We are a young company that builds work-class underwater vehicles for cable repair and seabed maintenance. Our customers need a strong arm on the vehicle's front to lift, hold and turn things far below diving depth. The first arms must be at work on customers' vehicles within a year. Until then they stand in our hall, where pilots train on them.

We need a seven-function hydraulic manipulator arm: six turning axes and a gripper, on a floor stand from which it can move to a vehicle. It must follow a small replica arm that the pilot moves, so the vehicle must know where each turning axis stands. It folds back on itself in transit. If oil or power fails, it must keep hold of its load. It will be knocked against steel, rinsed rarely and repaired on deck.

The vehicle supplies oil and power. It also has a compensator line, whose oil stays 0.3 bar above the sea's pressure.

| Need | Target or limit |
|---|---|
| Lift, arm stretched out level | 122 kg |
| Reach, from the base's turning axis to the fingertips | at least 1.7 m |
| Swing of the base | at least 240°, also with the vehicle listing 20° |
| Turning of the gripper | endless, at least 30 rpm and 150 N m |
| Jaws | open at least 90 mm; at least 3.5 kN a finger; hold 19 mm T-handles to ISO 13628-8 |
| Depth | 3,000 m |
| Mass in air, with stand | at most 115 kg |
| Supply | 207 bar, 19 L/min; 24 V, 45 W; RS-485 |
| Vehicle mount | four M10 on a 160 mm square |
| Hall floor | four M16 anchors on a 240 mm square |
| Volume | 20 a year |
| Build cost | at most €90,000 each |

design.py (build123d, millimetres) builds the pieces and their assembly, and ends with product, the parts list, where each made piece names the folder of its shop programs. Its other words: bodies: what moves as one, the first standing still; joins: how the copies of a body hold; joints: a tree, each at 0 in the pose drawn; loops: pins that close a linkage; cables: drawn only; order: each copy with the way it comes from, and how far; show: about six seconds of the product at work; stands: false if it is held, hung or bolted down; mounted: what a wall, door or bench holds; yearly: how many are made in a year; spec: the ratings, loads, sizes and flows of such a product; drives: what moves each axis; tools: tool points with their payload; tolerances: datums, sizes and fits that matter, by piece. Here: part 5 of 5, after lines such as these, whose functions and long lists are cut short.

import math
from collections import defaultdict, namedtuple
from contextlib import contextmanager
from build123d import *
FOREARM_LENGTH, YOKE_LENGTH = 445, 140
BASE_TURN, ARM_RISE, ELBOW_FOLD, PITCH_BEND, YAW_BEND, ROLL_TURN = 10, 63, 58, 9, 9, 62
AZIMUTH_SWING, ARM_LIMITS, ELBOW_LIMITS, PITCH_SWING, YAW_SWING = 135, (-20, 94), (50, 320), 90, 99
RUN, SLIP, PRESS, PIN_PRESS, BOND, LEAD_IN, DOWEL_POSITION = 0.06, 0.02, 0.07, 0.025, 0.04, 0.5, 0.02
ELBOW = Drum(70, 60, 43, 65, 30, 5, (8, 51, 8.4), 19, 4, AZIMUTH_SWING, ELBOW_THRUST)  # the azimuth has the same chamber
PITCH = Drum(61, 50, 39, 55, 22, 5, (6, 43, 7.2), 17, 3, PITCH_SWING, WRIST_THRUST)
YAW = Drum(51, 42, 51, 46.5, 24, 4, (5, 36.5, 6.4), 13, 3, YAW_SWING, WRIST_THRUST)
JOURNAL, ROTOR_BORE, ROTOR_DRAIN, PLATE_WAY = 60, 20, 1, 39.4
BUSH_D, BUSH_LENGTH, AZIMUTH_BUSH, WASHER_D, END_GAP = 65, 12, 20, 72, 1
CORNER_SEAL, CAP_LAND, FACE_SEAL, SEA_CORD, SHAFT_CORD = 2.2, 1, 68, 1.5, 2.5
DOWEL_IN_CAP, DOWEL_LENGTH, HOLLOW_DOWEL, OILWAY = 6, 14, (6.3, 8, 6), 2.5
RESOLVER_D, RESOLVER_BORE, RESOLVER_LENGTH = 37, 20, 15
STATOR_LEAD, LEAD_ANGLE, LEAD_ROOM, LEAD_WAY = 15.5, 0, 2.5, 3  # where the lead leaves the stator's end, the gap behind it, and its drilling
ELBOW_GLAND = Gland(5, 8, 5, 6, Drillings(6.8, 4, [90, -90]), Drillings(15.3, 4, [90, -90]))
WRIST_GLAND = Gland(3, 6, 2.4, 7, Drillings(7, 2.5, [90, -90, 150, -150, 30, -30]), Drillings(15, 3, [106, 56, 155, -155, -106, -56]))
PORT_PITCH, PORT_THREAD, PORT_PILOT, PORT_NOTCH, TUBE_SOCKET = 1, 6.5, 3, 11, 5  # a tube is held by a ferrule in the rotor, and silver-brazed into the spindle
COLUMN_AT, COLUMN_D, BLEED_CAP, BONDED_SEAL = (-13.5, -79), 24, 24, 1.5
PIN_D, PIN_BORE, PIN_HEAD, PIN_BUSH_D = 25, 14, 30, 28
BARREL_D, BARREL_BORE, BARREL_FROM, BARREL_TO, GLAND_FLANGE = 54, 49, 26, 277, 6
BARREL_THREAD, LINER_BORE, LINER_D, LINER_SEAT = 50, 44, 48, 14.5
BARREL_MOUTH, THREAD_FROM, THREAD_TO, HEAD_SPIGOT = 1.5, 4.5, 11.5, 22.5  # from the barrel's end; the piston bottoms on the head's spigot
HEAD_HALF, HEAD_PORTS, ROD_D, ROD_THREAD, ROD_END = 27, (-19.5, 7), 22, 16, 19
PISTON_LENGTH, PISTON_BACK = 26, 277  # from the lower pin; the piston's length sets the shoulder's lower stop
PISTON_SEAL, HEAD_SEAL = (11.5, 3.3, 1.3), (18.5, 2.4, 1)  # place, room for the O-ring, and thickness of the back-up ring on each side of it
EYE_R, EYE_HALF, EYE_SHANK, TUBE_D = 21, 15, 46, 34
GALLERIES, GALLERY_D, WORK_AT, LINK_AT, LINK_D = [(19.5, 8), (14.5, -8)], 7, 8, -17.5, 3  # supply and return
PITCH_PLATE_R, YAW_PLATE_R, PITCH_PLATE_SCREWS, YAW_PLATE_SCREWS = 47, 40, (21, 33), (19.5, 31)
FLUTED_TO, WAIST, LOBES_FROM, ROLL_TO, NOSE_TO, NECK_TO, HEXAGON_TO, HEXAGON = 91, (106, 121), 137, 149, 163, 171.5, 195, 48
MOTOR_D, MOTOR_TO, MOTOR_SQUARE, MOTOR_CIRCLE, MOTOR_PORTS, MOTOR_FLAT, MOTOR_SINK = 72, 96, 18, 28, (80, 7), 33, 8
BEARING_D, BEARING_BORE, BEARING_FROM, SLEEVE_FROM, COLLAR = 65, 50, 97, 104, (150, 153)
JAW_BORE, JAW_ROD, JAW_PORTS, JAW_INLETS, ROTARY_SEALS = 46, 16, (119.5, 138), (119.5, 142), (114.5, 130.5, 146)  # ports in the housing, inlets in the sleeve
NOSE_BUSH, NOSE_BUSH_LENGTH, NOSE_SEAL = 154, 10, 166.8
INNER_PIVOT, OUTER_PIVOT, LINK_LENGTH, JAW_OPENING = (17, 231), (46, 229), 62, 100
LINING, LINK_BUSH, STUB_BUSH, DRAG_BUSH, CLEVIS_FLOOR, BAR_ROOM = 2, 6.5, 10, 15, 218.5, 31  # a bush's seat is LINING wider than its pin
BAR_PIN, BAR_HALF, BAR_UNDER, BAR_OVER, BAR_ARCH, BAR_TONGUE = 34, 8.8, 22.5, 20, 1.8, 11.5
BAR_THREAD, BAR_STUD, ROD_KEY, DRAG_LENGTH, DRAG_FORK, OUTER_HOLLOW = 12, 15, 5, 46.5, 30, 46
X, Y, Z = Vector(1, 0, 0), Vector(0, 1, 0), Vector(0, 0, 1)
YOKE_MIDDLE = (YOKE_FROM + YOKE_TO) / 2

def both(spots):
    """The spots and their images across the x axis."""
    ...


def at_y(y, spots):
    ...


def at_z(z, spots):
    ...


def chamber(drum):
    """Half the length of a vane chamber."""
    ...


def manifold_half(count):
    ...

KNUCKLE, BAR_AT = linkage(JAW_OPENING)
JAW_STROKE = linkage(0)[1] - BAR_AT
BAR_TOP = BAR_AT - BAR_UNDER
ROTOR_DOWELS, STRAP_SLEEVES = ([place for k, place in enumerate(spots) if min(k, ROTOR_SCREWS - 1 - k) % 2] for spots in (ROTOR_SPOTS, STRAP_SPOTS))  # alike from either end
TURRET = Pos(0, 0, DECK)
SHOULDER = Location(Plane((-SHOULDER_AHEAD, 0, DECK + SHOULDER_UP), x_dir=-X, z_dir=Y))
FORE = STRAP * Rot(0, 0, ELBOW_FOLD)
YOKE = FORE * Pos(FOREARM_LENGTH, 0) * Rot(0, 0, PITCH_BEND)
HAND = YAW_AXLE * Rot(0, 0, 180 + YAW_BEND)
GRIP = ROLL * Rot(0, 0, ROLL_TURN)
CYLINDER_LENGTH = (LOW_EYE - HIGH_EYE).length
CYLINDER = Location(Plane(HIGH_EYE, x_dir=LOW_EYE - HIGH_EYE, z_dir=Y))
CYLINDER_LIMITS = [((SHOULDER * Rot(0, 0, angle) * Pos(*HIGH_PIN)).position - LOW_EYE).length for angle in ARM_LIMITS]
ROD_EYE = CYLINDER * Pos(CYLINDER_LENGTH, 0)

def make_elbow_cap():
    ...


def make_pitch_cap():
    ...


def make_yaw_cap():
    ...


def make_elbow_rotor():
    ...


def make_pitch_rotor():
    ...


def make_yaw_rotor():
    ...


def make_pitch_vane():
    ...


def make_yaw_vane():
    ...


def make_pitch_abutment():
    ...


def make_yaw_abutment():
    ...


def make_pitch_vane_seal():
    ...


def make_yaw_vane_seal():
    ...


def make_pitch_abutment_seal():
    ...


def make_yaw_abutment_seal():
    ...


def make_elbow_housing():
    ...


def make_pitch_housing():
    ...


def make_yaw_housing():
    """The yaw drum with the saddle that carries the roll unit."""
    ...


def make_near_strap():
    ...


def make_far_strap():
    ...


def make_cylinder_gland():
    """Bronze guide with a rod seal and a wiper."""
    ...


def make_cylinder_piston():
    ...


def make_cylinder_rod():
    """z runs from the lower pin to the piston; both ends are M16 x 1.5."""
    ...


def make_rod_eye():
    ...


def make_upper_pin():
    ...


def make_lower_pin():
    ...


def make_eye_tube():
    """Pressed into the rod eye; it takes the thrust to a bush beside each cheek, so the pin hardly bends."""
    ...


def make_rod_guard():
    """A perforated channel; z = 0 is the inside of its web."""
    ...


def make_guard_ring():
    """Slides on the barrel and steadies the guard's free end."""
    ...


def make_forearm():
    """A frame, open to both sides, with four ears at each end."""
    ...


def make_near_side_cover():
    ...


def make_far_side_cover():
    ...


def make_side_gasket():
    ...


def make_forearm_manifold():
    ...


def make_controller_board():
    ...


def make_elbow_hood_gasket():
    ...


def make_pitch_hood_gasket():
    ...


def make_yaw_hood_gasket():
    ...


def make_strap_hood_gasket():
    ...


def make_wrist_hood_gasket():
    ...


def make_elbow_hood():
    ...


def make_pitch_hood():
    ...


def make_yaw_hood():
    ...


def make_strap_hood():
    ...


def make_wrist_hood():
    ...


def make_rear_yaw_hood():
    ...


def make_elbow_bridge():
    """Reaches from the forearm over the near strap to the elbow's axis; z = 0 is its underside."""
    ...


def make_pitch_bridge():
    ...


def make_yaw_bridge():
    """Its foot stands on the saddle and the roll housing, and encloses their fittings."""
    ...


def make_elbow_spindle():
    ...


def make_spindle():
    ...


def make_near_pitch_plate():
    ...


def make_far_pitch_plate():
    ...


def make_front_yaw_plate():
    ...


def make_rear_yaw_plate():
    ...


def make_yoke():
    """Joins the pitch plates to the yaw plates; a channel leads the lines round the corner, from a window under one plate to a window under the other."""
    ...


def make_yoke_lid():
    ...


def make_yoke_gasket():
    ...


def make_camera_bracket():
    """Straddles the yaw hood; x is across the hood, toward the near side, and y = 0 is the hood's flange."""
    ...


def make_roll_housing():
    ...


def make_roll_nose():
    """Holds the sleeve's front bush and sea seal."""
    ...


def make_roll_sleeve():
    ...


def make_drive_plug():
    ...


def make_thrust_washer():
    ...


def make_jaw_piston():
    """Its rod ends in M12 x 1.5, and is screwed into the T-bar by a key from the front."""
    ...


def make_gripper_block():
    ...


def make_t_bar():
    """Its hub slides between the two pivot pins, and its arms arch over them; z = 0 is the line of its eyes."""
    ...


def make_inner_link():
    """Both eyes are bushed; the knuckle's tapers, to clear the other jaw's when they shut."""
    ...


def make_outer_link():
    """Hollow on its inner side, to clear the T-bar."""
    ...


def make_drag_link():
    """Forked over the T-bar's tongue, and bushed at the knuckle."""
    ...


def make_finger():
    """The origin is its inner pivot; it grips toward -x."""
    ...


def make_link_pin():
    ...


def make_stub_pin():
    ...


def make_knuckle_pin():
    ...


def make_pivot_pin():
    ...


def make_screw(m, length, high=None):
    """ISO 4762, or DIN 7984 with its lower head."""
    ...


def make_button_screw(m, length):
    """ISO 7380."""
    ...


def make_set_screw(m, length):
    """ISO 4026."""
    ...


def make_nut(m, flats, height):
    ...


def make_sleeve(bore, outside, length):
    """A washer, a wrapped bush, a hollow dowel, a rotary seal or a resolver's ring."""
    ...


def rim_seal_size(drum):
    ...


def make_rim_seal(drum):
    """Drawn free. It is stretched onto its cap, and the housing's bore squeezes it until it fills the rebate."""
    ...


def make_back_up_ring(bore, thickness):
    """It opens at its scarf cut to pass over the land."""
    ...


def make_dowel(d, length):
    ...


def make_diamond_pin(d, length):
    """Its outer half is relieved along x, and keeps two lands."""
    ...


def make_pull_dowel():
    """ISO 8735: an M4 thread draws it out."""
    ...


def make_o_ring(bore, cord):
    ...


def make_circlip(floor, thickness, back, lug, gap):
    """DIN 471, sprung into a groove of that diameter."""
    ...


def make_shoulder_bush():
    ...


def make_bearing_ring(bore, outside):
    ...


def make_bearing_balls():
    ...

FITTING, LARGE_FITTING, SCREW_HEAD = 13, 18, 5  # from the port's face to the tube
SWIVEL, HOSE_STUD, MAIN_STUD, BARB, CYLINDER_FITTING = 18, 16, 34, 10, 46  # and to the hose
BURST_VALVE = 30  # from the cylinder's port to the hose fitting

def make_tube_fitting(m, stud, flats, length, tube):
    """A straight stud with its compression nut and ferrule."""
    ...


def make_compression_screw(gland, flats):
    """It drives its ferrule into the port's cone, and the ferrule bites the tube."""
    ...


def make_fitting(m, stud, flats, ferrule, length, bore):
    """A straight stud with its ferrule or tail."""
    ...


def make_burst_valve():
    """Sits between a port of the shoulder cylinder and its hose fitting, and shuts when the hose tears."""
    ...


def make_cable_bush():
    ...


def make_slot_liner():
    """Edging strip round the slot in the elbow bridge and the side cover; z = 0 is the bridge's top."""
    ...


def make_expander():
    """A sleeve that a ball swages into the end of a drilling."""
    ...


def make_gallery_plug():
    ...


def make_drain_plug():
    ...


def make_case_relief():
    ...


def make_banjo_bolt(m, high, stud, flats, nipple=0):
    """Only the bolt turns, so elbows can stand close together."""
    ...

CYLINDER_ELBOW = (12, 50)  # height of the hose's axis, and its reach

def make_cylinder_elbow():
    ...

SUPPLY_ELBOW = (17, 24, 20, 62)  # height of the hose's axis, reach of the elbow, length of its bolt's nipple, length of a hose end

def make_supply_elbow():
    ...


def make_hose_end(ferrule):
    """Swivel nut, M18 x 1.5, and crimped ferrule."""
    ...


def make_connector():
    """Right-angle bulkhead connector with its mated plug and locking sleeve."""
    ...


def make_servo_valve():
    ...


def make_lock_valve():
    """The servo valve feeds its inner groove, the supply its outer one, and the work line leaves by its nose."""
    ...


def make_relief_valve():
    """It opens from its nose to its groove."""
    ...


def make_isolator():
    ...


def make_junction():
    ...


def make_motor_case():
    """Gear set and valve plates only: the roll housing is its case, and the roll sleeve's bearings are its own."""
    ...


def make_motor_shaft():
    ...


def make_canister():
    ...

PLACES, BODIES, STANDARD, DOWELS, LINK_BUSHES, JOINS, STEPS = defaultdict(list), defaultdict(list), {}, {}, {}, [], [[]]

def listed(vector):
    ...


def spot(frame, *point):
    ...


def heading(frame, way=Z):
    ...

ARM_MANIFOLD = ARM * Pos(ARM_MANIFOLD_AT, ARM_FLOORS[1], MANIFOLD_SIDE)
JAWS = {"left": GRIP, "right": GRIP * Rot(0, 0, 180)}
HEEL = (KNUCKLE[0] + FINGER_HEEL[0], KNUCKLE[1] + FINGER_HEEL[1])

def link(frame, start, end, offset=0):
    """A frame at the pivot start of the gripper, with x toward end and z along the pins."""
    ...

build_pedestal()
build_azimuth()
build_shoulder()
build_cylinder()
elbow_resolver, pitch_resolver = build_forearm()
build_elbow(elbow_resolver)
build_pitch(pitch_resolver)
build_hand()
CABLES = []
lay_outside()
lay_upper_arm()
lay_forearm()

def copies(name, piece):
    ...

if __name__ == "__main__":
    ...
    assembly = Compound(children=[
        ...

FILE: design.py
        *copies("Cylinder rod", make_cylinder_rod()),  # Cylinder rod
        *copies("Cylinder piston", make_cylinder_piston()),  # Cylinder piston
        *copies("Cylinder gland", make_cylinder_gland()),  # Cylinder gland
        *copies("Guard ring", make_guard_ring()),  # Guard ring
        *copies("Rod eye", make_rod_eye()),  # Rod eye
        *copies("Eye tube", make_eye_tube()),  # Eye tube
        *copies("Rod guard", make_rod_guard()),  # Rod guard
        *copies("Upper pin", make_upper_pin()),  # Upper pin
        *copies("Lower pin", make_lower_pin()),  # Lower pin
        *copies("Forearm", make_forearm()),  # Forearm
        *copies("Elbow housing", make_elbow_housing()),  # Elbow housing
        *copies("Elbow cap", make_elbow_cap()),  # Elbow cap
        *copies("Elbow rotor", make_elbow_rotor()),  # Elbow rotor
        *copies("Pitch housing", make_pitch_housing()),  # Pitch housing
        *copies("Pitch cap", make_pitch_cap()),  # Pitch cap
        *copies("Pitch abutment", make_pitch_abutment()),  # Pitch abutment
        *copies("Pitch abutment seal", make_pitch_abutment_seal()),  # Pitch abutment seal
        *copies("Pitch rotor", make_pitch_rotor()),  # Pitch rotor
        *copies("Pitch vane", make_pitch_vane()),  # Pitch vane
        *copies("Pitch vane seal", make_pitch_vane_seal()),  # Pitch vane seal
        *copies("Forearm manifold", make_forearm_manifold()),  # Forearm manifold
        *copies("Side gasket", make_side_gasket()),  # Side gasket
        *copies("Far side cover", make_far_side_cover()),  # Far side cover
        *copies("Controller board", make_controller_board()),  # Controller board
        *copies("Near side cover", make_near_side_cover()),  # Near side cover
        *copies("Far strap", make_far_strap()),  # Far strap
        *copies("Near strap", make_near_strap()),  # Near strap
        *copies("Elbow bridge", make_elbow_bridge()),  # Elbow bridge
        *copies("Elbow spindle", make_elbow_spindle()),  # Elbow spindle
        *copies("Spindle", make_spindle()),  # Spindle
        *copies("Elbow hood gasket", make_elbow_hood_gasket()),  # Elbow hood gasket
        *copies("Elbow hood", make_elbow_hood()),  # Elbow hood
        *copies("Strap hood gasket", make_strap_hood_gasket()),  # Strap hood gasket
        *copies("Strap hood", make_strap_hood()),  # Strap hood
        *copies("Yoke", make_yoke()),  # Yoke
        *copies("Yoke gasket", make_yoke_gasket()),  # Yoke gasket
        *copies("Yoke lid", make_yoke_lid()),  # Yoke lid
        *copies("Far pitch plate", make_far_pitch_plate()),  # Far pitch plate
        *copies("Near pitch plate", make_near_pitch_plate()),  # Near pitch plate
        *copies("Pitch bridge", make_pitch_bridge()),  # Pitch bridge
        *copies("Pitch hood gasket", make_pitch_hood_gasket()),  # Pitch hood gasket
        *copies("Pitch hood", make_pitch_hood()),  # Pitch hood
        *copies("Wrist hood gasket", make_wrist_hood_gasket()),  # Wrist hood gasket
        *copies("Wrist hood", make_wrist_hood()),  # Wrist hood
        *copies("Yaw housing", make_yaw_housing()),  # Yaw housing
        *copies("Yaw cap", make_yaw_cap()),  # Yaw cap
        *copies("Yaw abutment", make_yaw_abutment()),  # Yaw abutment
        *copies("Yaw abutment seal", make_yaw_abutment_seal()),  # Yaw abutment seal
        *copies("Yaw rotor", make_yaw_rotor()),  # Yaw rotor
        *copies("Yaw vane", make_yaw_vane()),  # Yaw vane
        *copies("Yaw vane seal", make_yaw_vane_seal()),  # Yaw vane seal
        *copies("Roll housing", make_roll_housing()),  # Roll housing
        *copies("Thrust washer", make_thrust_washer()),  # Thrust washer
        *copies("Roll sleeve", make_roll_sleeve()),  # Roll sleeve
        *copies("Jaw piston", make_jaw_piston()),  # Jaw piston
        *copies("Drive plug", make_drive_plug()),  # Drive plug
        *copies("Roll nose", make_roll_nose()),  # Roll nose
        *copies("Gripper block", make_gripper_block()),  # Gripper block
        *copies("T-bar", make_t_bar()),  # T-bar
        *copies("Drag link", make_drag_link()),  # Drag link
        *copies("Stub pin", make_stub_pin()),  # Stub pin
        *copies("Inner link", make_inner_link()),  # Inner link
        *copies("Pivot pin", make_pivot_pin()),  # Pivot pin
        *copies("Outer link", make_outer_link()),  # Outer link
        *copies("Link pin", make_link_pin()),  # Link pin
        *copies("Finger", make_finger()),  # Finger
        *copies("Knuckle pin", make_knuckle_pin()),  # Knuckle pin
        *copies("Rear yaw plate", make_rear_yaw_plate()),  # Rear yaw plate
        *copies("Front yaw plate", make_front_yaw_plate()),  # Front yaw plate
        *copies("Yaw bridge", make_yaw_bridge()),  # Yaw bridge
        *copies("Yaw hood gasket", make_yaw_hood_gasket()),  # Yaw hood gasket
        *copies("Yaw hood", make_yaw_hood()),  # Yaw hood
        *copies("Rear yaw hood", make_rear_yaw_hood()),  # Rear yaw hood
        *copies("Camera bracket", make_camera_bracket()),  # Camera bracket
        *copies("Resolver stator", make_sleeve(28.6, RESOLVER_D - BOND, RESOLVER_LENGTH)),  # Resolver stator
        *copies("Resolver rotor", make_sleeve(RESOLVER_BORE, 28, RESOLVER_LENGTH)),  # Resolver rotor
        *copies("Circlip 60", make_circlip(57, 2, 5.8, 7.4, 6.3)),  # Circlip 60
        *copies("Cable bush", make_cable_bush()),  # Cable bush
        *copies("Bonded seal", make_sleeve(10.7, 16, BONDED_SEAL)),  # Bonded seal
        *copies("Expander plug", make_expander()),  # Expander plug
        *copies("Journal bush", make_sleeve(JOURNAL, BUSH_D, BUSH_LENGTH)),  # Journal bush
        *copies("Nose bush", make_sleeve(JOURNAL, BUSH_D, NOSE_BUSH_LENGTH)),  # Nose bush
        *copies("Azimuth bush", make_sleeve(JOURNAL, BUSH_D, AZIMUTH_BUSH)),  # Azimuth bush
        *copies("Corner seal", make_sleeve(JOURNAL - 0.6, BUSH_D + 0.2, CORNER_SEAL)),  # Corner seal
        *copies("Rim seal 120", make_rim_seal(ELBOW)),  # Rim seal 120
        *copies("Rim seal 100", make_rim_seal(PITCH)),  # Rim seal 100
        *copies("Rim seal 84", make_rim_seal(YAW)),  # Rim seal 84
        *copies("Head back-up ring", make_back_up_ring(LINER_BORE - 2.8, HEAD_SEAL[2])),  # Head back-up ring
        *copies("Piston back-up ring", make_back_up_ring(LINER_BORE - 4, PISTON_SEAL[2])),  # Piston back-up ring
        *copies("Tube fitting M5", make_tube_fitting(5, 5, 8, FITTING, WRIST_GLAND.tube)),  # Tube fitting M5
        *copies("Tube fitting M8", make_tube_fitting(8, 7, 12, LARGE_FITTING, ELBOW_GLAND.tube)),  # Tube fitting M8
        *copies("Compression screw M6", make_compression_screw(WRIST_GLAND, 7)),  # Compression screw M6
        *copies("Compression screw M8", make_compression_screw(ELBOW_GLAND, 8)),  # Compression screw M8
        *copies("Hose fitting M5", make_fitting(5, 5, 8, 7, HOSE_STUD, 2)),  # Hose fitting M5
        *copies("Swivel fitting", make_fitting(5, 5, 7, 6.8, SWIVEL, 2)),  # Swivel fitting
        *copies("Tube tail", make_fitting(5, 5, 7, 4.5, BARB, LEAD_WAY)),  # Tube tail
        *copies("Drain plug", make_drain_plug()),  # Drain plug
        *copies("Vent plug", make_gallery_plug()),  # Vent plug
        *copies("Case relief valve", make_case_relief()),  # Case relief valve
        *copies("Washer M10", make_sleeve(10.5, 20, 2)),  # Washer M10
        *copies("Nut M10", make_nut(10, 16, 8.4)),  # Nut M10
        *copies("Shoulder bush", make_shoulder_bush()),  # Shoulder bush
        *copies("Main fitting", make_fitting(10, 7, 14, 13, MAIN_STUD, 5.5)),  # Main fitting
        *copies("Servo valve", make_servo_valve()),  # Servo valve
        *copies("Lock valve", make_lock_valve()),  # Lock valve
        *copies("Relief valve", make_relief_valve()),  # Relief valve
        *copies("Shoulder relief valve", make_relief_valve()),  # Shoulder relief valve
        *copies("Isolating valve", make_isolator()),  # Isolating valve
        *copies("Junction block", make_junction()),  # Junction block
        *copies("Cylinder elbow", make_cylinder_elbow()),  # Cylinder elbow
        *copies("Compensator elbow", make_cylinder_elbow()),  # Compensator elbow
        *copies("Banjo bolt M8", make_banjo_bolt(8, CYLINDER_ELBOW[0], 6.5, 12)),  # Banjo bolt M8
        *copies("Supply elbow", make_supply_elbow()),  # Supply elbow

        *copies("Banjo bolt M16", make_banjo_bolt(16, SUPPLY_ELBOW[0], 10, 20, SUPPLY_ELBOW[2])),  # Banjo bolt M16
        *copies("Supply hose end", make_hose_end(22)),  # Supply hose end
        *copies("Return hose end", make_hose_end(25)),  # Return hose end
        *copies("Connector", make_connector()),  # Connector
        *copies("Connector nut", make_nut(12, 18, 6)),  # Connector nut
        *copies("Pin bush", make_sleeve(PIN_D, PIN_BUSH_D, 25)),  # Pin bush
        *copies("Cylinder fitting", make_fitting(8, 6.5, 11, 11, CYLINDER_FITTING, 4)),  # Cylinder fitting
        *copies("Hose-burst valve", make_burst_valve()),  # Hose-burst valve
        *copies("Circlip 25", make_circlip(23.9, 1.2, 3, 4.4, 4.2)),  # Circlip 25
        *copies("Gallery plug", make_gallery_plug()),  # Gallery plug
        *copies("Hollow dowel", make_sleeve(HOLLOW_DOWEL[0], HOLLOW_DOWEL[1] - SLIP, HOLLOW_DOWEL[2])),  # Hollow dowel
        *copies("Slot liner", make_slot_liner()),  # Slot liner
        *copies("Roll motor", make_motor_case()),  # Roll motor
        *copies("Roll motor shaft", make_motor_shaft()),  # Roll motor shaft
        *copies("Roll bearing outer ring", make_bearing_ring(59.75, BEARING_D)),  # Roll bearing outer ring
        *copies("Roll bearing balls", make_bearing_balls()),  # Roll bearing balls
        *copies("Roll bearing inner ring", make_bearing_ring(BEARING_BORE, 55.25)),  # Roll bearing inner ring
        *copies("Pull dowel", make_pull_dowel()),  # Pull dowel
        *copies("Link bush 10x6.5", make_sleeve(10, 10 + LINING, LINK_BUSH)),  # Link bush 10x6.5
        *copies("Link bush 10x10", make_sleeve(10, 10 + LINING, STUB_BUSH)),  # Link bush 10x10
        *copies("Link bush 12x6.5", make_sleeve(12, 12 + LINING, LINK_BUSH)),  # Link bush 12x6.5
        *copies("Link bush 12x15", make_sleeve(12, 12 + LINING, DRAG_BUSH)),  # Link bush 12x15
        *copies("Link bush 14x6.5", make_sleeve(14, 14 + LINING, LINK_BUSH)),  # Link bush 14x6.5
        *copies("Circlip 10", make_circlip(9.6, 1, 1.8, 3.3, 2.4)),  # Circlip 10
        *copies("Camera", make_canister()),  # Camera
        *copies("Lamp", make_canister()),  # Lamp
        *copies("Button screw M3x6", make_button_screw(3, 6)),  # Button screw M3x6
        *copies("Button screw M3x8", make_button_screw(3, 8)),  # Button screw M3x8
        *copies("Button screw M4x8", make_button_screw(4, 8)),  # Button screw M4x8
        *copies("Button screw M4x10", make_button_screw(4, 10)),  # Button screw M4x10
        *copies("Dowel 5x14", make_dowel(5, 14)),  # Dowel 5x14
        *copies("Dowel 6x14", make_dowel(6, 14)),  # Dowel 6x14
        *copies("Dowel 8x14", make_dowel(8, 14)),  # Dowel 8x14
        *copies("Dowel 8x16", make_dowel(8, 16)),  # Dowel 8x16
        *copies("Diamond pin 6x14", make_diamond_pin(6, 14)),  # Diamond pin 6x14
        *copies("Diamond pin 8x16", make_diamond_pin(8, 16)),  # Diamond pin 8x16
        *copies("O-ring 13x1.8", make_o_ring(13, 1.8)),  # O-ring 13x1.8
        *copies("O-ring 19.5x1.8", make_o_ring(19.5, 1.8)),  # O-ring 19.5x1.8
        *copies("O-ring 21x2.5", make_o_ring(21, 2.5)),  # O-ring 21x2.5
        *copies("O-ring 27.5x1.5", make_o_ring(27.5, 1.5)),  # O-ring 27.5x1.5
        *copies("O-ring 37x1.8", make_o_ring(37, 1.8)),  # O-ring 37x1.8
        *copies("O-ring 37.5x1.5", make_o_ring(37.5, 1.5)),  # O-ring 37.5x1.5
        *copies("O-ring 39.5x1.8", make_o_ring(39.5, 1.8)),  # O-ring 39.5x1.8
        *copies("O-ring 39.5x2.5", make_o_ring(39.5, 2.5)),  # O-ring 39.5x2.5
        *copies("O-ring 40x2.5", make_o_ring(40, 2.5)),  # O-ring 40x2.5
        *copies("O-ring 41x1.8", make_o_ring(41, 1.8)),  # O-ring 41x1.8
        *copies("O-ring 41.5x1.5", make_o_ring(41.5, 1.5)),  # O-ring 41.5x1.5
        *copies("O-ring 42x2.5", make_o_ring(42, 2.5)),  # O-ring 42x2.5
        *copies("O-ring 43x1.8", make_o_ring(43, 1.8)),  # O-ring 43x1.8
        *copies("O-ring 47x2", make_o_ring(47, 2)),  # O-ring 47x2
        *copies("O-ring 59x2.5", make_o_ring(59, 2.5)),  # O-ring 59x2.5
        *copies("O-ring 68x2.5", make_o_ring(68, 2.5)),  # O-ring 68x2.5
        *copies("Screw M3x20", make_screw(3, 20)),  # Screw M3x20
        *copies("Screw M4x8", make_screw(4, 8)),  # Screw M4x8
        *copies("Screw M4x10", make_screw(4, 10)),  # Screw M4x10
        *copies("Screw M4x12", make_screw(4, 12)),  # Screw M4x12
        *copies("Screw M4x16", make_screw(4, 16)),  # Screw M4x16
        *copies("Screw M4x20", make_screw(4, 20)),  # Screw M4x20
        *copies("Screw M4x25", make_screw(4, 25)),  # Screw M4x25
        *copies("Screw M4x30", make_screw(4, 30)),  # Screw M4x30
        *copies("Screw M4x35", make_screw(4, 35)),  # Screw M4x35
        *copies("Screw M5x12", make_screw(5, 12)),  # Screw M5x12
        *copies("Screw M5x16", make_screw(5, 16)),  # Screw M5x16
        *copies("Screw M5x20", make_screw(5, 20)),  # Screw M5x20
        *copies("Screw M5x25", make_screw(5, 25)),  # Screw M5x25
        *copies("Screw M5x30", make_screw(5, 30)),  # Screw M5x30
        *copies("Screw M6x14", make_screw(6, 14)),  # Screw M6x14
        *copies("Screw M6x20", make_screw(6, 20)),  # Screw M6x20
        *copies("Screw M6x100", make_screw(6, 100)),  # Screw M6x100
        *copies("Screw M8x16", make_screw(8, 16)),  # Screw M8x16
        *copies("Screw M8x20", make_screw(8, 20)),  # Screw M8x20
        *copies("Screw M10x45", make_screw(10, 45)),  # Screw M10x45
        *copies("Low screw M6x20", make_screw(6, 20, 4)),  # Low screw M6x20
        *copies("Low screw M8x20", make_screw(8, 20, 5)),  # Low screw M8x20
        *copies("Set screw M10x25", make_set_screw(10, 25)),  # Set screw M10x25
        *copies("Set screw M16x16", make_set_screw(16, 16)),  # Set screw M16x16
        *copies("Vane screw M5x20", make_screw(5, 20)),  # Vane screw M5x20
    ])


# ---------------------------------------------------------------- product
TITANIUM = ("titanium grade 5", "titanium")  # Ti-6Al-4V
HARDENED = ("stainless steel 17-4PH", "stainless steel")
MADE = {
    TITANIUM: "Base plate, Azimuth post, Turret, Sensor cover, Bleed cap, Far cheek, Near cheek, Far shoulder cap, Near shoulder cap, Upper arm, Arm cover, "
              "Cylinder lug, Far strap, Near strap, Edge strip, Cylinder head, Rod eye, Forearm, Far side cover, Near side cover, Elbow housing, Elbow rotor, "
              "Pitch housing, Pitch rotor, Yaw housing, Yaw rotor, Elbow bridge, Pitch bridge, Yaw bridge, Elbow hood, Pitch hood, Yaw hood, Strap hood, Wrist hood, Rear yaw hood, "
              "Far pitch plate, Near pitch plate, Rear yaw plate, Front yaw plate, Yoke, Yoke lid, Camera bracket, Roll housing, Roll nose, Gripper block, Finger, Outer link",
    HARDENED: "Turret neck, Turret cap, Elbow cap, Pitch cap, Yaw cap, Upper pin, Lower pin, Cylinder barrel, Cylinder rod, Eye tube, Roll sleeve, Jaw piston, "
              "T-bar, Inner link, Drag link, Pivot pin, Link pin, Stub pin, Knuckle pin",
    ("stainless steel 316", "stainless steel"): "Shoulder pin, Rod guard, Elbow spindle, Spindle",
    # These lie wholly in oil.
    ("alloy steel 42CrMo4", "steel"): "Cylinder liner, Elbow vane, Pitch vane, Yaw vane, Elbow abutment, Pitch abutment, Yaw abutment, Drive plug",
    ("phosphor bronze", "bronze"): "Thrust washer, Cylinder piston",
    ("phosphor bronze", "nickel"): "Cylinder gland",
    ("aluminium 7075-T6", "aluminium"): "Arm manifold, Forearm manifold",
    ("mild steel S235", "#1d5cc8 paint"): "Pedestal foot, Pedestal post, Pedestal top",
    ("TPU", "black rubber"): "Elbow vane seal, Pitch vane seal, Yaw vane seal, Elbow abutment seal, Pitch abutment seal, Yaw abutment seal",  # 95 Shore A
    ("rubber NBR", "black rubber"): "Arm gasket, Side gasket, Sensor gasket, Yoke gasket, Elbow hood gasket, Pitch hood gasket, Yaw hood gasket, Strap hood gasket, Wrist hood gasket",
    ("acetal (POM)", "black plastic"): "Guard ring, Neck thrust ring, Elbow thrust ring, Wrist thrust ring",
    ("FR4", "green plastic"): "Controller board",
}


def thread(male, d, pitch, start, end):
    return {"male": male, "d": d, "pitch": pitch, "from": list(start), "to": list(end)}


def stud(d, pitch, length):
    return thread(True, d, pitch, (0, 0, 0), (0, 0, -length))


def unit(name, material, finish, grams, *threads):
    return {"bought": name, "material": material, "finish": finish, "grams": grams, **({"threads": list(threads)} if threads else {})}


SCREWED = {
    "Turret": [thread(False, 10, 1, (*COLUMN_AT, ELBOW.half), (*COLUMN_AT, ELBOW.half - 12))],
    "Bleed cap": [thread(True, 10, 1, (0, 0, -0.5), (0, 0, -10))],
    "Cylinder head": [thread(True, BARREL_THREAD, 1, (BARREL_FROM + THREAD_FROM, 0, 0), (BARREL_FROM + THREAD_TO, 0, 0))],
    "Cylinder barrel": [thread(False, BARREL_THREAD, 1, (0, 0, z), (0, 0, z + THREAD_TO + 1 - THREAD_FROM)) for z in (THREAD_FROM, BARREL_TO - BARREL_FROM - THREAD_TO - 1)],
    "Cylinder gland": [thread(True, BARREL_THREAD, 1, (0, 0, THREAD_FROM), (0, 0, THREAD_TO))],
    "Cylinder rod": [thread(True, ROD_THREAD, 1.5, (0, 0, a), (0, 0, b)) for a, b in ((EYE_SHANK - ROD_END, EYE_SHANK - 3), (PISTON_BACK + 3, PISTON_BACK + ROD_END))],
    "Cylinder piston": [thread(False, ROD_THREAD, 1.5, (0, 0, 0), (0, 0, PISTON_LENGTH))],
    "Rod eye": [thread(False, ROD_THREAD, 1.5, (-EYE_SHANK, 0, 0), (ROD_END + 2.5 - EYE_SHANK, 0, 0))],
    "Jaw piston": [thread(True, BAR_THREAD, 1.5, (0, 0, BAR_TOP + 3), (0, 0, BAR_TOP + BAR_STUD))],
    "T-bar": [thread(False, BAR_THREAD, 1.5, (0, 0, -BAR_UNDER), (0, 0, BAR_STUD + 2.5 - BAR_UNDER))],
}
RESOLVER = "frameless resolver size 15, 37 x 20 x 15, single speed, 3 V 10 kHz"
MOTOR = "bearingless gerotor hydraulic motor cartridge 80 cm3, gear set 10.4 wide, 207 bar, 220 N m, with rear shaft"  # built to order for this wrist
RELIEF = "direct-acting relief valve insert 8 x 31, set to {} bar"
SQUARE_RING = "square-section polyurethane sealing ring {:g} x {:g} x {:g}, 93 Shore A, 400 bar"
SMALL_BANJO, LARGE_BANJO = "banjo fitting M8 x 1 for DN4 hose, with hollow bolt and seals, 400 bar", "banjo fitting M16 x 1.5 to M18 x 1.5, with hollow bolt and seals, 315 bar"
BEARING = "thin section bearing 50 x 65 x 7, radial, 6.1 kN"
COMPOSITE, STAINLESS = "bronze strip with PTFE lining", "stainless steel 316"
DOWEL_STEEL = "hardened stainless steel, 50 HRC"
A4 = {"material": STAINLESS, "finish": "stainless steel"}  # class A4-100
IN_OIL = {"material": "alloy steel, class 12.9", "finish": "blackened steel"}
BOUGHT = {
    "Washer M10": {"bought": "ISO7089 M10", **A4},
    "Nut M10": {"bought": "ISO4032 M10", **A4},
    "Connector nut": {"bought": "ISO4035 M12x1", **A4},
    **{f"Circlip {d}": {**unit(f"shaft circlip DIN 471 {d} x {size}", "stainless spring steel", "stainless steel", grams), "flexible": True}
       for d, size, grams in ((60, "2, groove 57 x 2.15", 13.3), (25, "1.2, groove 23.9 x 1.3", 1.8), (10, "1, groove 9.6 x 1.1", 0.43))},
    "Shoulder bush": unit("flanged composite bush 40 x 44 x 16, flange 53", COMPOSITE, "bronze", 42),
    "Pin bush": unit("wrapped composite bush 25 x 28 x 25", COMPOSITE, "bronze", 23.4),
    "Journal bush": unit("wrapped composite bush 60 x 65 x 12", COMPOSITE, "bronze", 45),
    "Nose bush": unit("wrapped composite bush 60 x 65 x 10", COMPOSITE, "bronze", 38),
    "Azimuth bush": unit("wrapped composite bush 60 x 65 x 20", COMPOSITE, "bronze", 75),
    **{name: unit(f"wrapped composite bush {d} x {d + LINING} x {length:g}", COMPOSITE, "bronze", round(0.024 * (d + 1) * length, 1)) for name, (d, length) in LINK_BUSHES.items()},
    "Corner seal": unit("polyurethane rotary seal 60 x 65 x 2.2, 400 bar", "TPU", "black rubber", 1.4),
    **{f"Rim seal {2 * drum.bore}": unit(SQUARE_RING.format(*rim_seal_size(drum)), "TPU", "black rubber", round(0.021 * drum.bore, 1)) for drum in (ELBOW, PITCH, YAW)},
    **{f"{place} back-up ring": {**unit(f"scarf-cut PTFE back-up ring {size}", "PTFE", "white plastic", grams), "flexible": True}
       for place, size, grams in (("Head", "41.2 x 44 x 1", 0.4), ("Piston", "40 x 44 x 1.3", 0.75))},
    "Low screw M6x20": unit("low head socket screw DIN 7984 M6 x 20, A4", STAINLESS, "stainless steel", 6, stud(6, 1, 20)),
    "Low screw M8x20": unit("low head socket screw DIN 7984 M8 x 20, A4", STAINLESS, "stainless steel", 11.5, stud(8, 1.25, 20)),
    "Pull dowel": unit("hardened dowel pin 6 m6 x 14 with extraction thread, stainless, ISO 8735", DOWEL_STEEL, "ground steel", 2.5),
    **{f"Diamond pin {d}x{length}": unit(f"hardened diamond locating pin {d} m6 x {length}, stainless", DOWEL_STEEL, "ground steel", grams) for d, length, grams in ((6, 14, 2.6), (8, 16, 5.3))},
    "Roll bearing outer ring": unit(BEARING, "bearing steel", "ground steel", 23.6),
    "Roll bearing inner ring": unit(BEARING, "bearing steel", "ground steel", 20.7),
    "Roll bearing balls": unit(BEARING, "steel balls in a brass cage", "brass", 6.9),
    "Resolver stator": unit(RESOLVER, "electrical steel and copper", "steel", 42),
    "Resolver rotor": unit(RESOLVER, "electrical steel and copper", "copper", 28),
    "Roll motor": unit(MOTOR, "steel", "blackened steel", 760,
                       *[thread(False, 5, 0.8, (MOTOR_FLAT, y, MOTOR_PORTS[0]), (MOTOR_FLAT - 8, y, MOTOR_PORTS[0])) for y in (MOTOR_PORTS[1], -MOTOR_PORTS[1])]),
    "Roll motor shaft": unit(MOTOR, "steel", "steel", 150),
    "Servo valve": unit("two-stage servo valve ISO 10372 size 01, 7 L/min, 350 bar, 10 mA", STAINLESS, "stainless steel", 180),
    "Lock valve": unit("pilot-operated check valve insert 8 x 24, 350 bar, pilot ratio 3 to 1", STAINLESS, "stainless steel", 6.5),
    "Relief valve": unit(RELIEF.format(250), STAINLESS, "stainless steel", 9),
    "Shoulder relief valve": unit(RELIEF.format(330), STAINLESS, "stainless steel", 9),
    "Case relief valve": unit("relief valve M12 x 1.5, opens at 0.7 bar", STAINLESS, "stainless steel", 28, stud(12, 1.5, 9)),
    "Isolating valve": unit("2/2 solenoid valve, normally closed, 24 V 14 W, 210 bar, 20 L/min", "steel", "blackened steel", 240),
    "Junction block": unit("potted junction block, 24 ways, 60 V 3 A", "epoxy", "black plastic", 20),
    "Connector": unit("right-angle subsea bulkhead connector M12 x 1, 8 pins, 300 V 5 A, with locking sleeve", "rubber CR and brass", "#d0301e plastic", 70, stud(12, 1, 12)),
    "Camera": unit("subsea colour camera 22 x 60, 12 V 1.5 W", "titanium", "titanium", 75, stud(10, 1, 9)),
    "Lamp": unit("subsea LED lamp 22 x 60, 24 V 6 W", "titanium", "titanium", 75, stud(10, 1, 9)),
    "Tube fitting M5": unit("straight compression fitting, stud M5, for 3 mm tube, 400 bar", STAINLESS, "stainless steel", 5, stud(5, 0.8, 5)),
    "Tube fitting M8": unit("straight compression fitting, stud M8 x 1, for 5 mm tube, 315 bar", STAINLESS, "stainless steel", 15, stud(8, 1, 7)),
    "Compression screw M6": unit("male compression nut M6 with ferrule, for 3 mm tube in a coned port, 400 bar", STAINLESS, "stainless steel", 2.3, stud(6, PORT_PITCH, 5)),
    "Compression screw M8": unit("male compression nut M8 x 1 with ferrule, for 5 mm tube in a coned port, 315 bar", STAINLESS, "stainless steel", 3, stud(8, PORT_PITCH, 5)),
    "Hose fitting M5": unit("crimped stud fitting M5 for DN2 microbore hose, 400 bar", STAINLESS, "stainless steel", 6, stud(5, 0.8, 5)),
    "Swivel fitting": unit("miniature live swivel fitting M5 for DN2 microbore hose, 350 bar", STAINLESS, "stainless steel", 6, stud(5, 0.8, 5)),
    "Tube tail": unit("hose barb fitting M5 for 5 mm polyurethane tube", STAINLESS, "stainless steel", 2, stud(5, 0.8, 5)),
    "Main fitting": unit("crimped stud fitting M10 x 1 for DN6 hose, 350 bar", STAINLESS, "stainless steel", 33, stud(10, 1, 7)),
    "Cylinder fitting": unit("straight hose fitting M8 x 1 for DN4 hose, 400 bar", STAINLESS, "stainless steel", 34, stud(8, 1, 6.5)),
    "Hose-burst valve": unit("hose-burst valve with poppet, M8 x 1 male to female, shuts at 7 L/min, 400 bar", STAINLESS, "stainless steel", 22,
                             stud(8, 1, 6.5), thread(False, 8, 1, (0, 0, BURST_VALVE), (0, 0, BURST_VALVE - 8))),  # built to order
    "Cylinder elbow": unit(SMALL_BANJO, STAINLESS, "stainless steel", 42),
    "Compensator elbow": unit(SMALL_BANJO, STAINLESS, "stainless steel", 42),
    "Banjo bolt M8": unit(SMALL_BANJO, STAINLESS, "stainless steel", 11, stud(8, 1, 6.5)),
    "Cable bush": unit("sealing grommet for 2 mm cable in a 4 mm hole", "rubber NBR", "black rubber", 0.1),
    "Slot liner": unit("edging strip 1 mm, cut to length", "rubber NBR", "black rubber", 2),
    "Bonded seal": unit("bonded seal M10, 10.7 x 16 x 1.5", STAINLESS, "stainless steel", 1.2),
    "Expander plug": unit("ball expander plug 4 mm, 450 bar", STAINLESS, "stainless steel", 0.3),
    "Hollow dowel": unit("hardened hollow dowel 8 f7 x 6 for M6, stainless", DOWEL_STEEL, "ground steel", 0.9),
    **{name: unit(f"hardened dowel pin {d} m6 x {length}, stainless, ISO 8734", DOWEL_STEEL, "ground steel", round(0.006 * d * d * length, 1)) for name, (d, length) in DOWELS.items()},
    "Gallery plug": unit("sealing screw plug M8 x 1, 400 bar", STAINLESS, "stainless steel", 5, stud(8, 1, 8)),
    "Vent plug": unit("sealing screw plug M8 x 1, to fill and bleed", STAINLESS, "stainless steel", 5, stud(8, 1, 8)),
    "Drain plug": unit("sealing screw plug M8 x 1, hexagon head, 400 bar", STAINLESS, "stainless steel", 14, stud(8, 1, 8)),
    "Banjo bolt M16": unit(LARGE_BANJO, STAINLESS, "stainless steel", 65, stud(16, 1.5, 10)),
    "Supply elbow": unit(LARGE_BANJO, STAINLESS, "stainless steel", 80,
                         thread(True, 18, 1.5, (SUPPLY_ELBOW[1], 0, SUPPLY_ELBOW[0]), (SUPPLY_ELBOW[1] + 9, 0, SUPPLY_ELBOW[0]))),
    "Supply hose end": unit("crimped hose end M18 x 1.5 for DN10 hose, 330 bar", "steel", "#b9b47a paint", 125, thread(False, 18, 1.5, (0, 0, 0), (0, 0, 9))),
    "Return hose end": unit("crimped hose end M18 x 1.5 for DN12 hose, 275 bar", "steel", "#b9b47a paint", 145, thread(False, 18, 1.5, (0, 0, 0), (0, 0, 9))),
}
PIECES = {name: {"folder": name.lower().replace(" ", "_").replace("-", "_"), "material": material, "finish": finish, **({"threads": SCREWED[name]} if name in SCREWED else {})}
          for (material, finish), names in MADE.items() for name in names.split(", ")}
PIECES |= BOUGHT | {name: {"bought": size, **({"material": "rubber NBR"} if "ORING" in size else IN_OIL if "Vane" in name else A4)} for name, size in STANDARD.items()}
# The barrel's O-rings have no back-up rings, and are of polyurethane, 93 Shore A
PIECES[f"O-ring {BARREL_THREAD - 3}x2"]["material"] = "TPU"


def joint(name, on, moves, frame, travel=None, kind="hinge", way=Z, **more):
    return {"name": name, "type": kind, "on": on, "moves": moves, "at": spot(frame, 0, 0, 0), "axis": heading(frame, way), **({"range": list(travel)} if travel else {}), **more}


def loop(first, second, frame):
    return {"between": [first, second], "at": spot(frame, 0, 0, 0), "axis": heading(frame)}


def from_pose(limits, posed):
    return [limit - posed for limit in limits]


LOWERING, UNFOLDED = {"elbow": 200}, {"elbow": 90}
JOINTS = [
    joint("azimuth", "base", "turret", TURRET, from_pose((-AZIMUTH_SWING, AZIMUTH_SWING), -BASE_TURN)),
    joint("shoulder", "turret", "upper arm", SHOULDER, from_pose(ARM_LIMITS, ARM_RISE), after=LOWERING),
    joint("cylinder pin", "upper arm", "barrel", CYLINDER),
    joint("cylinder stroke", "barrel", "rod", CYLINDER, from_pose(CYLINDER_LIMITS, CYLINDER_LENGTH), "slide", X, after=LOWERING),
    joint("elbow", "upper arm", "forearm", FORE, from_pose(ELBOW_LIMITS, ELBOW_FOLD)),
    joint("pitch", "forearm", "yoke", YOKE, from_pose((-PITCH_SWING, PITCH_SWING), PITCH_BEND), after=UNFOLDED),
    joint("yaw", "yoke", "hand", HAND, from_pose((-YAW_SWING, YAW_SWING), YAW_BEND)),
    joint("roll", "hand", "gripper", GRIP * Pos(0, 0, ROLL_TO)),
    joint("jaw", "gripper", "t-bar", GRIP * Pos(0, 0, BAR_AT), (0, round(JAW_STROKE, 2)), "slide"),
]
LOOPS = [loop("rod", "turret", ROD_EYE)]
for side, frame in JAWS.items():
    JOINTS += [joint(f"{side} inner pivot", "gripper", f"{side} inner links", link(frame, INNER_PIVOT, KNUCKLE)),
               joint(f"{side} outer pivot", "gripper", f"{side} outer link", link(frame, OUTER_PIVOT, HEEL)),
               joint(f"{side} knuckle", f"{side} inner links", f"{side} finger", link(frame, KNUCKLE, HEEL)),
               joint(f"{side} drag pin", "t-bar", f"{side} drag link", link(frame, (BAR_PIN, BAR_AT), KNUCKLE))]
    LOOPS += [loop(f"{side} drag link", f"{side} finger", link(frame, KNUCKLE, HEEL)), loop(f"{side} outer link", f"{side} finger", link(frame, HEEL, KNUCKLE))]

BAR, PAYLOAD, FRICTION = 207, 122, 0.04  # supply pressure; kg with the arm stretched out level; the bushes' PTFE lining, in oil


def vane_drive(name, drum, by, speed):
    """A single vane's torque is its peak; seals take 8% of it, and the bushes bear the oil's one-sided push."""
    pressure, root = BAR / 10, JOURNAL / 2
    torque = pressure * chamber(drum) * (drum.bore**2 - root**2) / 1000
    bushes = FRICTION * pressure * 2 * chamber(drum) * (drum.bore + root) * root / 1000
    return {"joint": name, "by": by, "rated": round(0.92 * torque - bushes), "peak": round(torque), "speed": speed, "brake": True}


def piston_drive(name, bore, by, speed):
    """Its push lifts the arm or shuts the jaws; seals take 5% of it."""
    force = BAR / 10 * math.pi * bore**2 / 4
    return {"joint": name, "by": by, "rated": round(0.95 * force, -2), "peak": round(force, -2), "speed": speed, "brake": True}


FUNCTIONS = ("azimuth", "cylinder stroke", "elbow", "pitch", "yaw", "roll", "jaw")
WORK = [((-25, -50, 60, -30, 0, -62, 0), 1.6), ((-25, -50, 60, -30, 0, -62, 11), 0.6), ((45, -8, 85, 25, 35, 120, 11), 2), ((45, -8, 85, 25, 35, 120, 0), 0.5), ((0, 0, 0, 0, 0, 0, 0), 1.6)]

PITCH_ROW, YAW_ROW = both([(YOKE_MIDDLE, y) for y in PITCH_PLATE_SCREWS]), both([(YOKE_LENGTH - YOKE_MIDDLE, y) for y in YAW_PLATE_SCREWS])
DOWEL_PATTERNS = {
    **{name: at_z(drum.half, ROTOR_DOWELS) + at_z(-drum.half, ROTOR_DOWELS) for name, drum in (("Elbow rotor", ELBOW), ("Pitch rotor", PITCH), ("Yaw rotor", YAW))},
    **{name: at_z(way, STRAP_SLEEVES) for name, way in (("Near strap", -1), ("Far strap", 1))},
    **{name: at_z(1, ROTOR_DOWELS + PITCH_ROW) for name in ("Near pitch plate", "Far pitch plate")},
    **{name: at_z(1, ROTOR_DOWELS + YAW_ROW) for name in ("Front yaw plate", "Rear yaw plate")},
    "Yoke": [seat for side in (1, -1) for seat in at_z(side * PITCH.half, PITCH_ROW) + at_y(side * YAW.half, [(YOKE_MIDDLE, z) for _, z in YAW_ROW])],
}

product = {
    "name": "Seven-function hydraulic subsea manipulator",
    "yearly": 20,
    "pieces": PIECES,
    "bodies": dict(BODIES),
    # Screws, the piston and the rod eye go in with sealing thread locker. Bolted faces round the lines' way that have no gasket are laid in flange sealant
    # A solid dowel's "press" is m6 in H7, a transition fit, so each is shut in at both ends; the "crimp" of an expander plug or a valve insert is its swaged sleeve
    "joins": JOINS,
    "joints": JOINTS,
    "loops": LOOPS,
    # Load chart: the cylinder's lever shrinks below level. With the forearm stretched out, the shoulder raises 122 kg from level upward, 110 kg at 10 degrees below and 79 kg at its lowest;
    # its lock valve holds 122 kg at any angle.
    "drives": [
        vane_drive("azimuth", ELBOW, ["Turret-1", "Elbow vane-1"], 45),
        piston_drive("cylinder stroke", LINER_BORE, ["Cylinder liner-1", "Cylinder piston-1"], 50),
        vane_drive("elbow", ELBOW, ["Elbow housing-1", "Elbow vane-2"], 45),
        vane_drive("pitch", PITCH, ["Pitch housing-1", "Pitch vane-1"], 75),
        vane_drive("yaw", YAW, ["Yaw housing-1", "Yaw vane-1"], 75),
        {"joint": "roll", "by": ["Roll motor-1", "Roll motor shaft-1"], "rated": 170, "peak": 220, "speed": 210, "brake": True},
        piston_drive("jaw", JAW_BORE, ["Roll sleeve-1", "Jaw piston-1"], 14),
    ],
    "tools": [{"on": "Gripper block-1", "at": spot(GRIP, 0, 0, KNUCKLE[1] + 48), "payload_kg": PAYLOAD}],
    # Oil, 207 bar, 19 L/min, from the vehicle: supply hose > isolating valve > arm manifold (azimuth, shoulder) > forearm manifold (elbow, yaw, roll, jaw, pitch) > return hose.
    # Each work line has a lock valve and a relief valve in its manifold. It runs in steel tube, crosses pitch and yaw in rotary glands, and the shoulder in a hose with a swivel.
    # Compensation, 0.3 bar over the sea, from the vehicle: compensator hose > upper arm > strap hood > spindles' bores, forearm, hoods and yoke > rotors' drillings and slots > resolvers and bushes;
    # yaw hood > yaw bridge > roll housing > nose; and upper arm > shoulder pin > far cap > tube > sensor cover > post. Three vent plugs let the air out, and the case relief valve spills a leak at 0.7 bar.
    # 24 V, 2 A, with RS-485 and video, from the vehicle: umbilical > connector > junction block > harness > fuse on the controller board.
    # 24 V rail: isolating valve 0.6 A (Q5, harness), lamp 0.25 A (Q6, own lead). The stop button at the master cuts the 24 V, and the isolating valve shuts.
    # 12 V rail, 1 A, from U1: seven servo amplifiers of 10 mA (U5, U6), resolver excitation 0.1 A (U7, Q3, Q4), camera 0.13 A (own lead). 3.3 V rail, 0.1 A, from U2: processor and line driver.
    # Servo valves: five have their own leads; those of azimuth and shoulder are reached by the harness and the junction block.
    # Resolvers, wired at their stators: pitch, yaw and roll have their own leads to the processor's converters; azimuth, shoulder and elbow are reached by the harness and the junction block.
    "cables": CABLES,
    "order": STEPS[0],
    "show": [{"move": dict(zip(FUNCTIONS, pose)), "seconds": seconds} for pose, seconds in WORK],
    "stands": False,
    "mounted": ["Pedestal foot-1"],
    # Patterns of dowels are reamed to a close position, so that all of them go in at once.
    "tolerances": {name: {"features": [{"at": listed(seat), "d": HOLLOW_DOWEL[1], "size": "H7", "position": DOWEL_POSITION} for seat in seats]} for name, seats in DOWEL_PATTERNS.items()},
    "spec": {
        "grams": 100000, "volts": 24, "watts": 45,
        # The covers see no more than the case relief valve's setting over the sea's pressure.
        "loads": [*({"in": copy, "bar": BAR} for copy in ("Cylinder liner-1", "Cylinder barrel-1", "Turret cap-1", "Elbow cap-1")), {"in": "Arm cover-1", "bar": 0.7}],
        "flows": [{"of": "oil", "bar": BAR, "bore": 4, **{word: spot(ARM_MANIFOLD, end * (manifold_half(2) + FITTING - 2), *GALLERIES[0]) for word, end in (("in", -1), ("out", 1))}}],
    },
}
